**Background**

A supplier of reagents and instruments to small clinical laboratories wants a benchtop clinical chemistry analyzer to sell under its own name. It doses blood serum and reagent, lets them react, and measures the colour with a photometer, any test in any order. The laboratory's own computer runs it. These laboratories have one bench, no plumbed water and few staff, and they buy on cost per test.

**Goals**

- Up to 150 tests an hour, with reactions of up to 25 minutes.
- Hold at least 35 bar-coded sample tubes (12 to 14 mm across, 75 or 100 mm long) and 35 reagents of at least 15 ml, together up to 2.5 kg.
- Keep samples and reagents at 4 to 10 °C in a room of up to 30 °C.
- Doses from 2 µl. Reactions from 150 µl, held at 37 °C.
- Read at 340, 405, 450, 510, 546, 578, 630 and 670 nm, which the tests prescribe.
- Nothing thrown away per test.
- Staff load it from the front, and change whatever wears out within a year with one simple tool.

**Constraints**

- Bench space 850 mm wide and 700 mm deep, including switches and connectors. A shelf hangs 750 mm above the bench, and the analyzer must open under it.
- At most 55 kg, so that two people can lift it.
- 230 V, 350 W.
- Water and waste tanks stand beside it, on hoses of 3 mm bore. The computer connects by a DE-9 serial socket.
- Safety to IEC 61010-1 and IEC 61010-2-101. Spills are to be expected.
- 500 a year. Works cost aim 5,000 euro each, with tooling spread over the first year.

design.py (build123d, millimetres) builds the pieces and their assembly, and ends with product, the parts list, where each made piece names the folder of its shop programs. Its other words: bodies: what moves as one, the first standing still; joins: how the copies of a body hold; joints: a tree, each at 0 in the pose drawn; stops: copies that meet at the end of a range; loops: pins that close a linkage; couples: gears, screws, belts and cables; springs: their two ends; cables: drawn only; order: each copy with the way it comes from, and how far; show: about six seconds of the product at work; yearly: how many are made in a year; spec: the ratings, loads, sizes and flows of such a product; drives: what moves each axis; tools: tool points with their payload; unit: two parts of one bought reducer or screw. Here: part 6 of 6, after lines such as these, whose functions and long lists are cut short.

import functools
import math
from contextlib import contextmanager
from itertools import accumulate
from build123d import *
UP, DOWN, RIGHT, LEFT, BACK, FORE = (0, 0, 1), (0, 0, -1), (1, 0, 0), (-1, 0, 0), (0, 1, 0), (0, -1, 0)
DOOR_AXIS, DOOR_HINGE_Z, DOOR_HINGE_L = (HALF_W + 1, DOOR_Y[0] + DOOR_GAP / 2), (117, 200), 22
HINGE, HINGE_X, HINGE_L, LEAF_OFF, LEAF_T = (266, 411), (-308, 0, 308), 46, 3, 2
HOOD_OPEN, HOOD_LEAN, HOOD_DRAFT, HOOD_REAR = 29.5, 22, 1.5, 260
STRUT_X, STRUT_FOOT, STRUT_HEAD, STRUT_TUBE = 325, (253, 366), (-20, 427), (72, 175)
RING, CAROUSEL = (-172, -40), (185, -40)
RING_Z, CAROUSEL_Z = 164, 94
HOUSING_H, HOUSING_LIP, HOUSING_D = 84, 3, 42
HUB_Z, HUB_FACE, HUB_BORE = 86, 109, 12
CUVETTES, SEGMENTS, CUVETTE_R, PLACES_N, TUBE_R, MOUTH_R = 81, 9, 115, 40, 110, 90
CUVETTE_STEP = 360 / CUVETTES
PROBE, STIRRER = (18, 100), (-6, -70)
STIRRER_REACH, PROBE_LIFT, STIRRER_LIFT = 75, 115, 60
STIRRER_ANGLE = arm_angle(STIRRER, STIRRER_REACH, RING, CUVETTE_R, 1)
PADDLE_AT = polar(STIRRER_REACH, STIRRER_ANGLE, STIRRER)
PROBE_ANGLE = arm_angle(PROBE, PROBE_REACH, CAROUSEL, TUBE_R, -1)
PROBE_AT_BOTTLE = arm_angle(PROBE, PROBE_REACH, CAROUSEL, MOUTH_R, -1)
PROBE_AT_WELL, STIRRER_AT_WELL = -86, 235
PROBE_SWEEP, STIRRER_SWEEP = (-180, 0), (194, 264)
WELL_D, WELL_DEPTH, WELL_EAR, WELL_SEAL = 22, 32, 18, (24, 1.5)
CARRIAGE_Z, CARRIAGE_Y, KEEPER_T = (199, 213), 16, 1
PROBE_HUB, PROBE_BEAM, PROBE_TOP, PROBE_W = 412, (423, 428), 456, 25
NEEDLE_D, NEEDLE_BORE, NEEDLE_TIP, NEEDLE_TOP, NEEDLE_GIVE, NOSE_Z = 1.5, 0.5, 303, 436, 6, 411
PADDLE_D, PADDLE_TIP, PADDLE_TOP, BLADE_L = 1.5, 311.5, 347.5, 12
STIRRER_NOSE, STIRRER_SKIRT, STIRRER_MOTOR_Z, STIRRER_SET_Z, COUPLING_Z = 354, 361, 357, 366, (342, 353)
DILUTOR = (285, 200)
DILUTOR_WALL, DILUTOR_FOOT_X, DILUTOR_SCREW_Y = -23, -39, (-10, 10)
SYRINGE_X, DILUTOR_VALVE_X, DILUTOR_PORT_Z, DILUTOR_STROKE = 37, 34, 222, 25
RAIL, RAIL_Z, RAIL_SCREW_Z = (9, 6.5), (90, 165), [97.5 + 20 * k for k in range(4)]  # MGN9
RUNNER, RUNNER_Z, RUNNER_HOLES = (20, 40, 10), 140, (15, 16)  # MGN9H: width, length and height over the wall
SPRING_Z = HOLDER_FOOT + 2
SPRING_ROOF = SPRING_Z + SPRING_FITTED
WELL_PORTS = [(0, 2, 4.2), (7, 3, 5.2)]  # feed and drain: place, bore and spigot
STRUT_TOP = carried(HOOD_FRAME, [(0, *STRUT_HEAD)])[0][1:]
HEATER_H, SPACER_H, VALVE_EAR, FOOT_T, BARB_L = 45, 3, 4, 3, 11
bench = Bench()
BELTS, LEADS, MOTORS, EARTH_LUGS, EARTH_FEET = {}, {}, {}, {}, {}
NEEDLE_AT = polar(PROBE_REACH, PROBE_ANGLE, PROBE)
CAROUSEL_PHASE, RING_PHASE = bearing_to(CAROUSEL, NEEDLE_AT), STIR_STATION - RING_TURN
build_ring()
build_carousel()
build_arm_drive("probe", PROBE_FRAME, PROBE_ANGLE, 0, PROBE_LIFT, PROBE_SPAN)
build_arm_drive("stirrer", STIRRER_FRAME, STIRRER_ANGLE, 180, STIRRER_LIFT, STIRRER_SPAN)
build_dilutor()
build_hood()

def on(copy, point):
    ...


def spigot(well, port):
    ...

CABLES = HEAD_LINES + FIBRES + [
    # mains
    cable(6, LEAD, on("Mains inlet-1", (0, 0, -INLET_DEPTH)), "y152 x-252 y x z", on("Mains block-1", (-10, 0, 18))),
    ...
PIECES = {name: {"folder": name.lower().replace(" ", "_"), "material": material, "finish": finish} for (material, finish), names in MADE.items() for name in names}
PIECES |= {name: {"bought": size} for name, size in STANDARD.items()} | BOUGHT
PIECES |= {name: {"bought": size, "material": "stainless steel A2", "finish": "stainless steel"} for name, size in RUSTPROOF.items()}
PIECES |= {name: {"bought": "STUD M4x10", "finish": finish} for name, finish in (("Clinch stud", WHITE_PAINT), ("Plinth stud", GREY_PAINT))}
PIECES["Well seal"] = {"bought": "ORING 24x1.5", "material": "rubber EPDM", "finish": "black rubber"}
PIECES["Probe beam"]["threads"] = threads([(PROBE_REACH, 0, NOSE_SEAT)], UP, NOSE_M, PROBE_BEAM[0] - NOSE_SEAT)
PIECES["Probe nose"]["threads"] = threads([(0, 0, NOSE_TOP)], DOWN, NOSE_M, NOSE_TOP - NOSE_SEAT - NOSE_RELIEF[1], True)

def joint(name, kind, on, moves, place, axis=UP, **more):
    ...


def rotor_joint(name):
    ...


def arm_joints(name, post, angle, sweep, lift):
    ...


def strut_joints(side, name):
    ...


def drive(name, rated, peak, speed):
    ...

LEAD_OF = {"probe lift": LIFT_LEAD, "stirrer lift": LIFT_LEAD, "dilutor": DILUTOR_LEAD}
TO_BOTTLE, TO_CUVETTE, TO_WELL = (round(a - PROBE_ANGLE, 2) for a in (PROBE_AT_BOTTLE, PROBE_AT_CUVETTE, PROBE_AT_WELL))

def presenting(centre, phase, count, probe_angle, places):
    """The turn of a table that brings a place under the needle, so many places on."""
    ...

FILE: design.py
BOTTLE_TURN = presenting(CAROUSEL, CAROUSEL_PHASE + 180 / PLACES_N, PLACES_N, PROBE_AT_BOTTLE, 10)
CUVETTE_TURN = 35 * CUVETTE_STEP
DOSE_STROKE = 15  # 300 microlitres, drawn at half speed so that needle and tube lose under 0.4 bar

product = {
    "name": "Benchtop clinical chemistry analyzer",
    "yearly": 500,
    "pieces": PIECES,
    "bodies": bench.bodies,
    "joins": bench.joins,
    "joints": [
        joint("carousel", "hinge", "frame", "carousel", (*CAROUSEL, CAROUSEL_Z + HOUSING_H / 2)),
        joint("ring", "hinge", "frame", "ring", (*RING, RING_Z + HOUSING_H / 2)),
        *arm_joints("probe", PROBE, PROBE_ANGLE, PROBE_SWEEP, PROBE_LIFT),
        *arm_joints("stirrer", STIRRER, STIRRER_ANGLE, STIRRER_SWEEP, STIRRER_LIFT),
        joint("needle", "slide", "probe arm", "needle", (*NEEDLE_AT, PROBE_BEAM[0]), range=[0, NEEDLE_GIVE]),
        joint("paddle", "hinge", "stirrer arm", "paddle", (*PADDLE_AT, STIRRER_MOTOR_Z)),
        joint("dilutor", "slide", "frame", "dilutor slider", (DILUTOR[0] + DILUTOR_WALL + RAIL[1] / 2, DILUTOR[1], RUNNER_Z), range=[-DILUTOR_STROKE, 0]),
        *[rotor_joint(name) for name in (*BELTS, *LEADS)],
        # The struts balance the hood, so that it stays where it is put and lies flat on the deck when shut; the magnet holds it there.
        joint("hood", "hinge", "frame", "hood", (0, *HINGE), RIGHT, range=[0, HOOD_OPEN], holds_by=["Strut tube-1", "Strut rod-1"]),
        *strut_joints(1, "right"),
        *strut_joints(-1, "left"),
        joint("door", "hinge", "frame", "door", (*DOOR_AXIS, DOOR_HINGE_Z[0]), DOWN, range=[0, 100], holds_by=["Door magnet-1", "Service door-1"]),
    ],
    "stops": [
        {"joint": "needle", "at": NEEDLE_GIVE, "between": ["Needle holder-1", "Probe beam-1"]},
        {"joint": "hood", "at": 0, "between": ["Strut tube-1", "Strut rod-1"]},
        {"joint": "hood", "at": HOOD_OPEN, "between": ["Hood-1", "Deck-1"]},
    ],
    "loops": [
        *[{"between": [f"{name} carriage", f"{name} arm"], "at": [*post, CARRIAGE_Z[1] - 2.5], "axis": list(UP)} for name, post in (("probe", PROBE), ("stirrer", STIRRER))],
        *[{"between": [f"{name} strut tube", "hood"], "at": [s * STRUT_X, *STRUT_TOP], "axis": list(RIGHT)} for s, name in ((1, "right"), (-1, "left"))],
    ],
    "couples": [
        *[{"follows": f"{name} motor", "drive": name, "between": [pinion, wheel], "belt": belt} for name, (pinion, wheel, belt) in BELTS.items()],
        *[{"follows": f"{name} motor", "drive": name, "ratio": -360 / LEAD_OF[name], "between": pair, "unit": True} for name, pair in LEADS.items()],
    ],
    "springs": [{"copy": "Needle spring-1", "from": ["needle", [*NEEDLE_AT, SPRING_Z]], "to": ["probe arm", [*NEEDLE_AT, SPRING_ROOF]]}],
    "drives": [
        drive("carousel", 3, 4.2, 180),
        drive("ring", 1.1, 1.5, 120),
        drive("probe swing", 0.8, 1.5, 180),
        drive("probe lift", 22, 42, 250),
        drive("stirrer swing", 0.6, 1.1, 120),
        drive("stirrer lift", 22, 42, 150),
        drive("paddle", 0.002, 0.004, 18000),
        drive("dilutor", 60, 200, 15),
    ],
    "tools": [
        {"on": "Needle-1", "at": [*NEEDLE_AT, NEEDLE_TIP], "payload_kg": 0.0005},
        {"on": "Paddle-1", "at": [*PADDLE_AT, PADDLE_TIP], "payload_kg": 0.0005},
        {"on": "Tray-1", "at": [*CAROUSEL, CAROUSEL_Z + HUB_FACE], "payload_kg": 2.5},
    ],
    # Rails. Mains 100-240 V, 350 VA: inlet, T4A fuse, mains block, earth stud. The side switch is the stop: it cuts the
    #   drive and lamp supplies, and without the main board every switch on the power board falls open.
    # Earth: the stud earths the base plate and the supplies on it; both side panels, door, rear panel, deck and plinth have a
    #   strap each. Cheek plates, rear wall and the steel in the hood are far from the mains, and bond through masked faces.
    # Drive supply, 24 V 6.5 A, to the main board: seven DRV8825 modules (1.5 A a phase) for the steppers of ring, carousel,
    #   both swings, both lifts and the dilutor, each on its own four-core lead; a converter gives 5 V 1 A for the controller.
    # Inputs of the main board, one lead each: eight code disc sensors, three home flags, pressure, hood reed switch, door
    #   reed switch, pot thermistor, level board with the collision barrier,
    #   barcode reader, host socket, tank float socket. An open door puts the drivers of dilutor and carousel to sleep.
    # Service supply, 24 V 8.8 A, to the power board, behind an 8 A fuse and a fuse in each branch: MOSFET switches with
    #   flyback diodes for three pumps (0.25 A each), four valves (0.1 A each), the paddle motor (0.1 A), air heater (2.1 A) and
    #   preheater (0.4 A), worked over the link cable. Its own thermostat runs the two cooling modules in series (3 A), each
    #   behind its cut-out, from the bowl thermistor, which the controller reads too, through a buffer. Three fans, the
    #   heater's blower and the heated window run always.
    # Lamp supply, 12 V 3.3 A with soft start, to the lamp (1.7 A); the main board switches it on. No axis has a brake: the
    #   drag of the lifts' sprung nuts holds their arms.
    "cables": CABLES,
    "order": bench.steps,
    "show": [
        {"move": {"carousel": BOTTLE_TURN, "probe swing": TO_BOTTLE, "ring": 18 * CUVETTE_STEP}, "seconds": 0.8},
        {"move": {"probe lift": -PROBE_LIFT + 5, "stirrer lift": -STIRRER_LIFT}, "seconds": 0.7},
        {"move": {"dilutor": -DOSE_STROKE, "paddle": 1080}, "seconds": 2},
        {"move": {"probe lift": 0, "stirrer lift": 0}, "seconds": 0.7},
        {"move": {"probe swing": TO_CUVETTE, "ring": CUVETTE_TURN}, "seconds": 0.8},
        {"move": {"probe lift": -48, "stirrer lift": -STIRRER_LIFT}, "seconds": 0.5},
        {"move": {"dilutor": 0, "paddle": 2160}, "seconds": 1},
        {"move": {"probe lift": 0, "stirrer lift": 0}, "seconds": 0.5},
        {"move": {"probe swing": TO_WELL, "stirrer swing": round(STIRRER_AT_WELL - STIRRER_ANGLE, 2), "carousel": 180}, "seconds": 0.7},
        {"move": {"hood": HOOD_OPEN}, "seconds": 1},
    ],
    "spec": {
        "grams": 48000,
        "volts": 230,
        "watts": 350,
        "hot": {"Air heater-1": 60, "Preheater-1": 45},
        "flows": [
            {"of": "water", "bar": 5, "in": list(on("Syringe barrel-1", (0, 0, -1))), "out": list(on("Tube fitting-1", (0, 0, BARB_L - 1))), "bore": 1},
            {"of": "water", "bar": 0, "in": list(on("Wash well-1", (0, WELL_PORTS[1][0], 3 - WELL_DEPTH))), "out": list(Vector(spigot(1, 1)) + Vector(UP)), "bore": 3},
        ],
    },
}
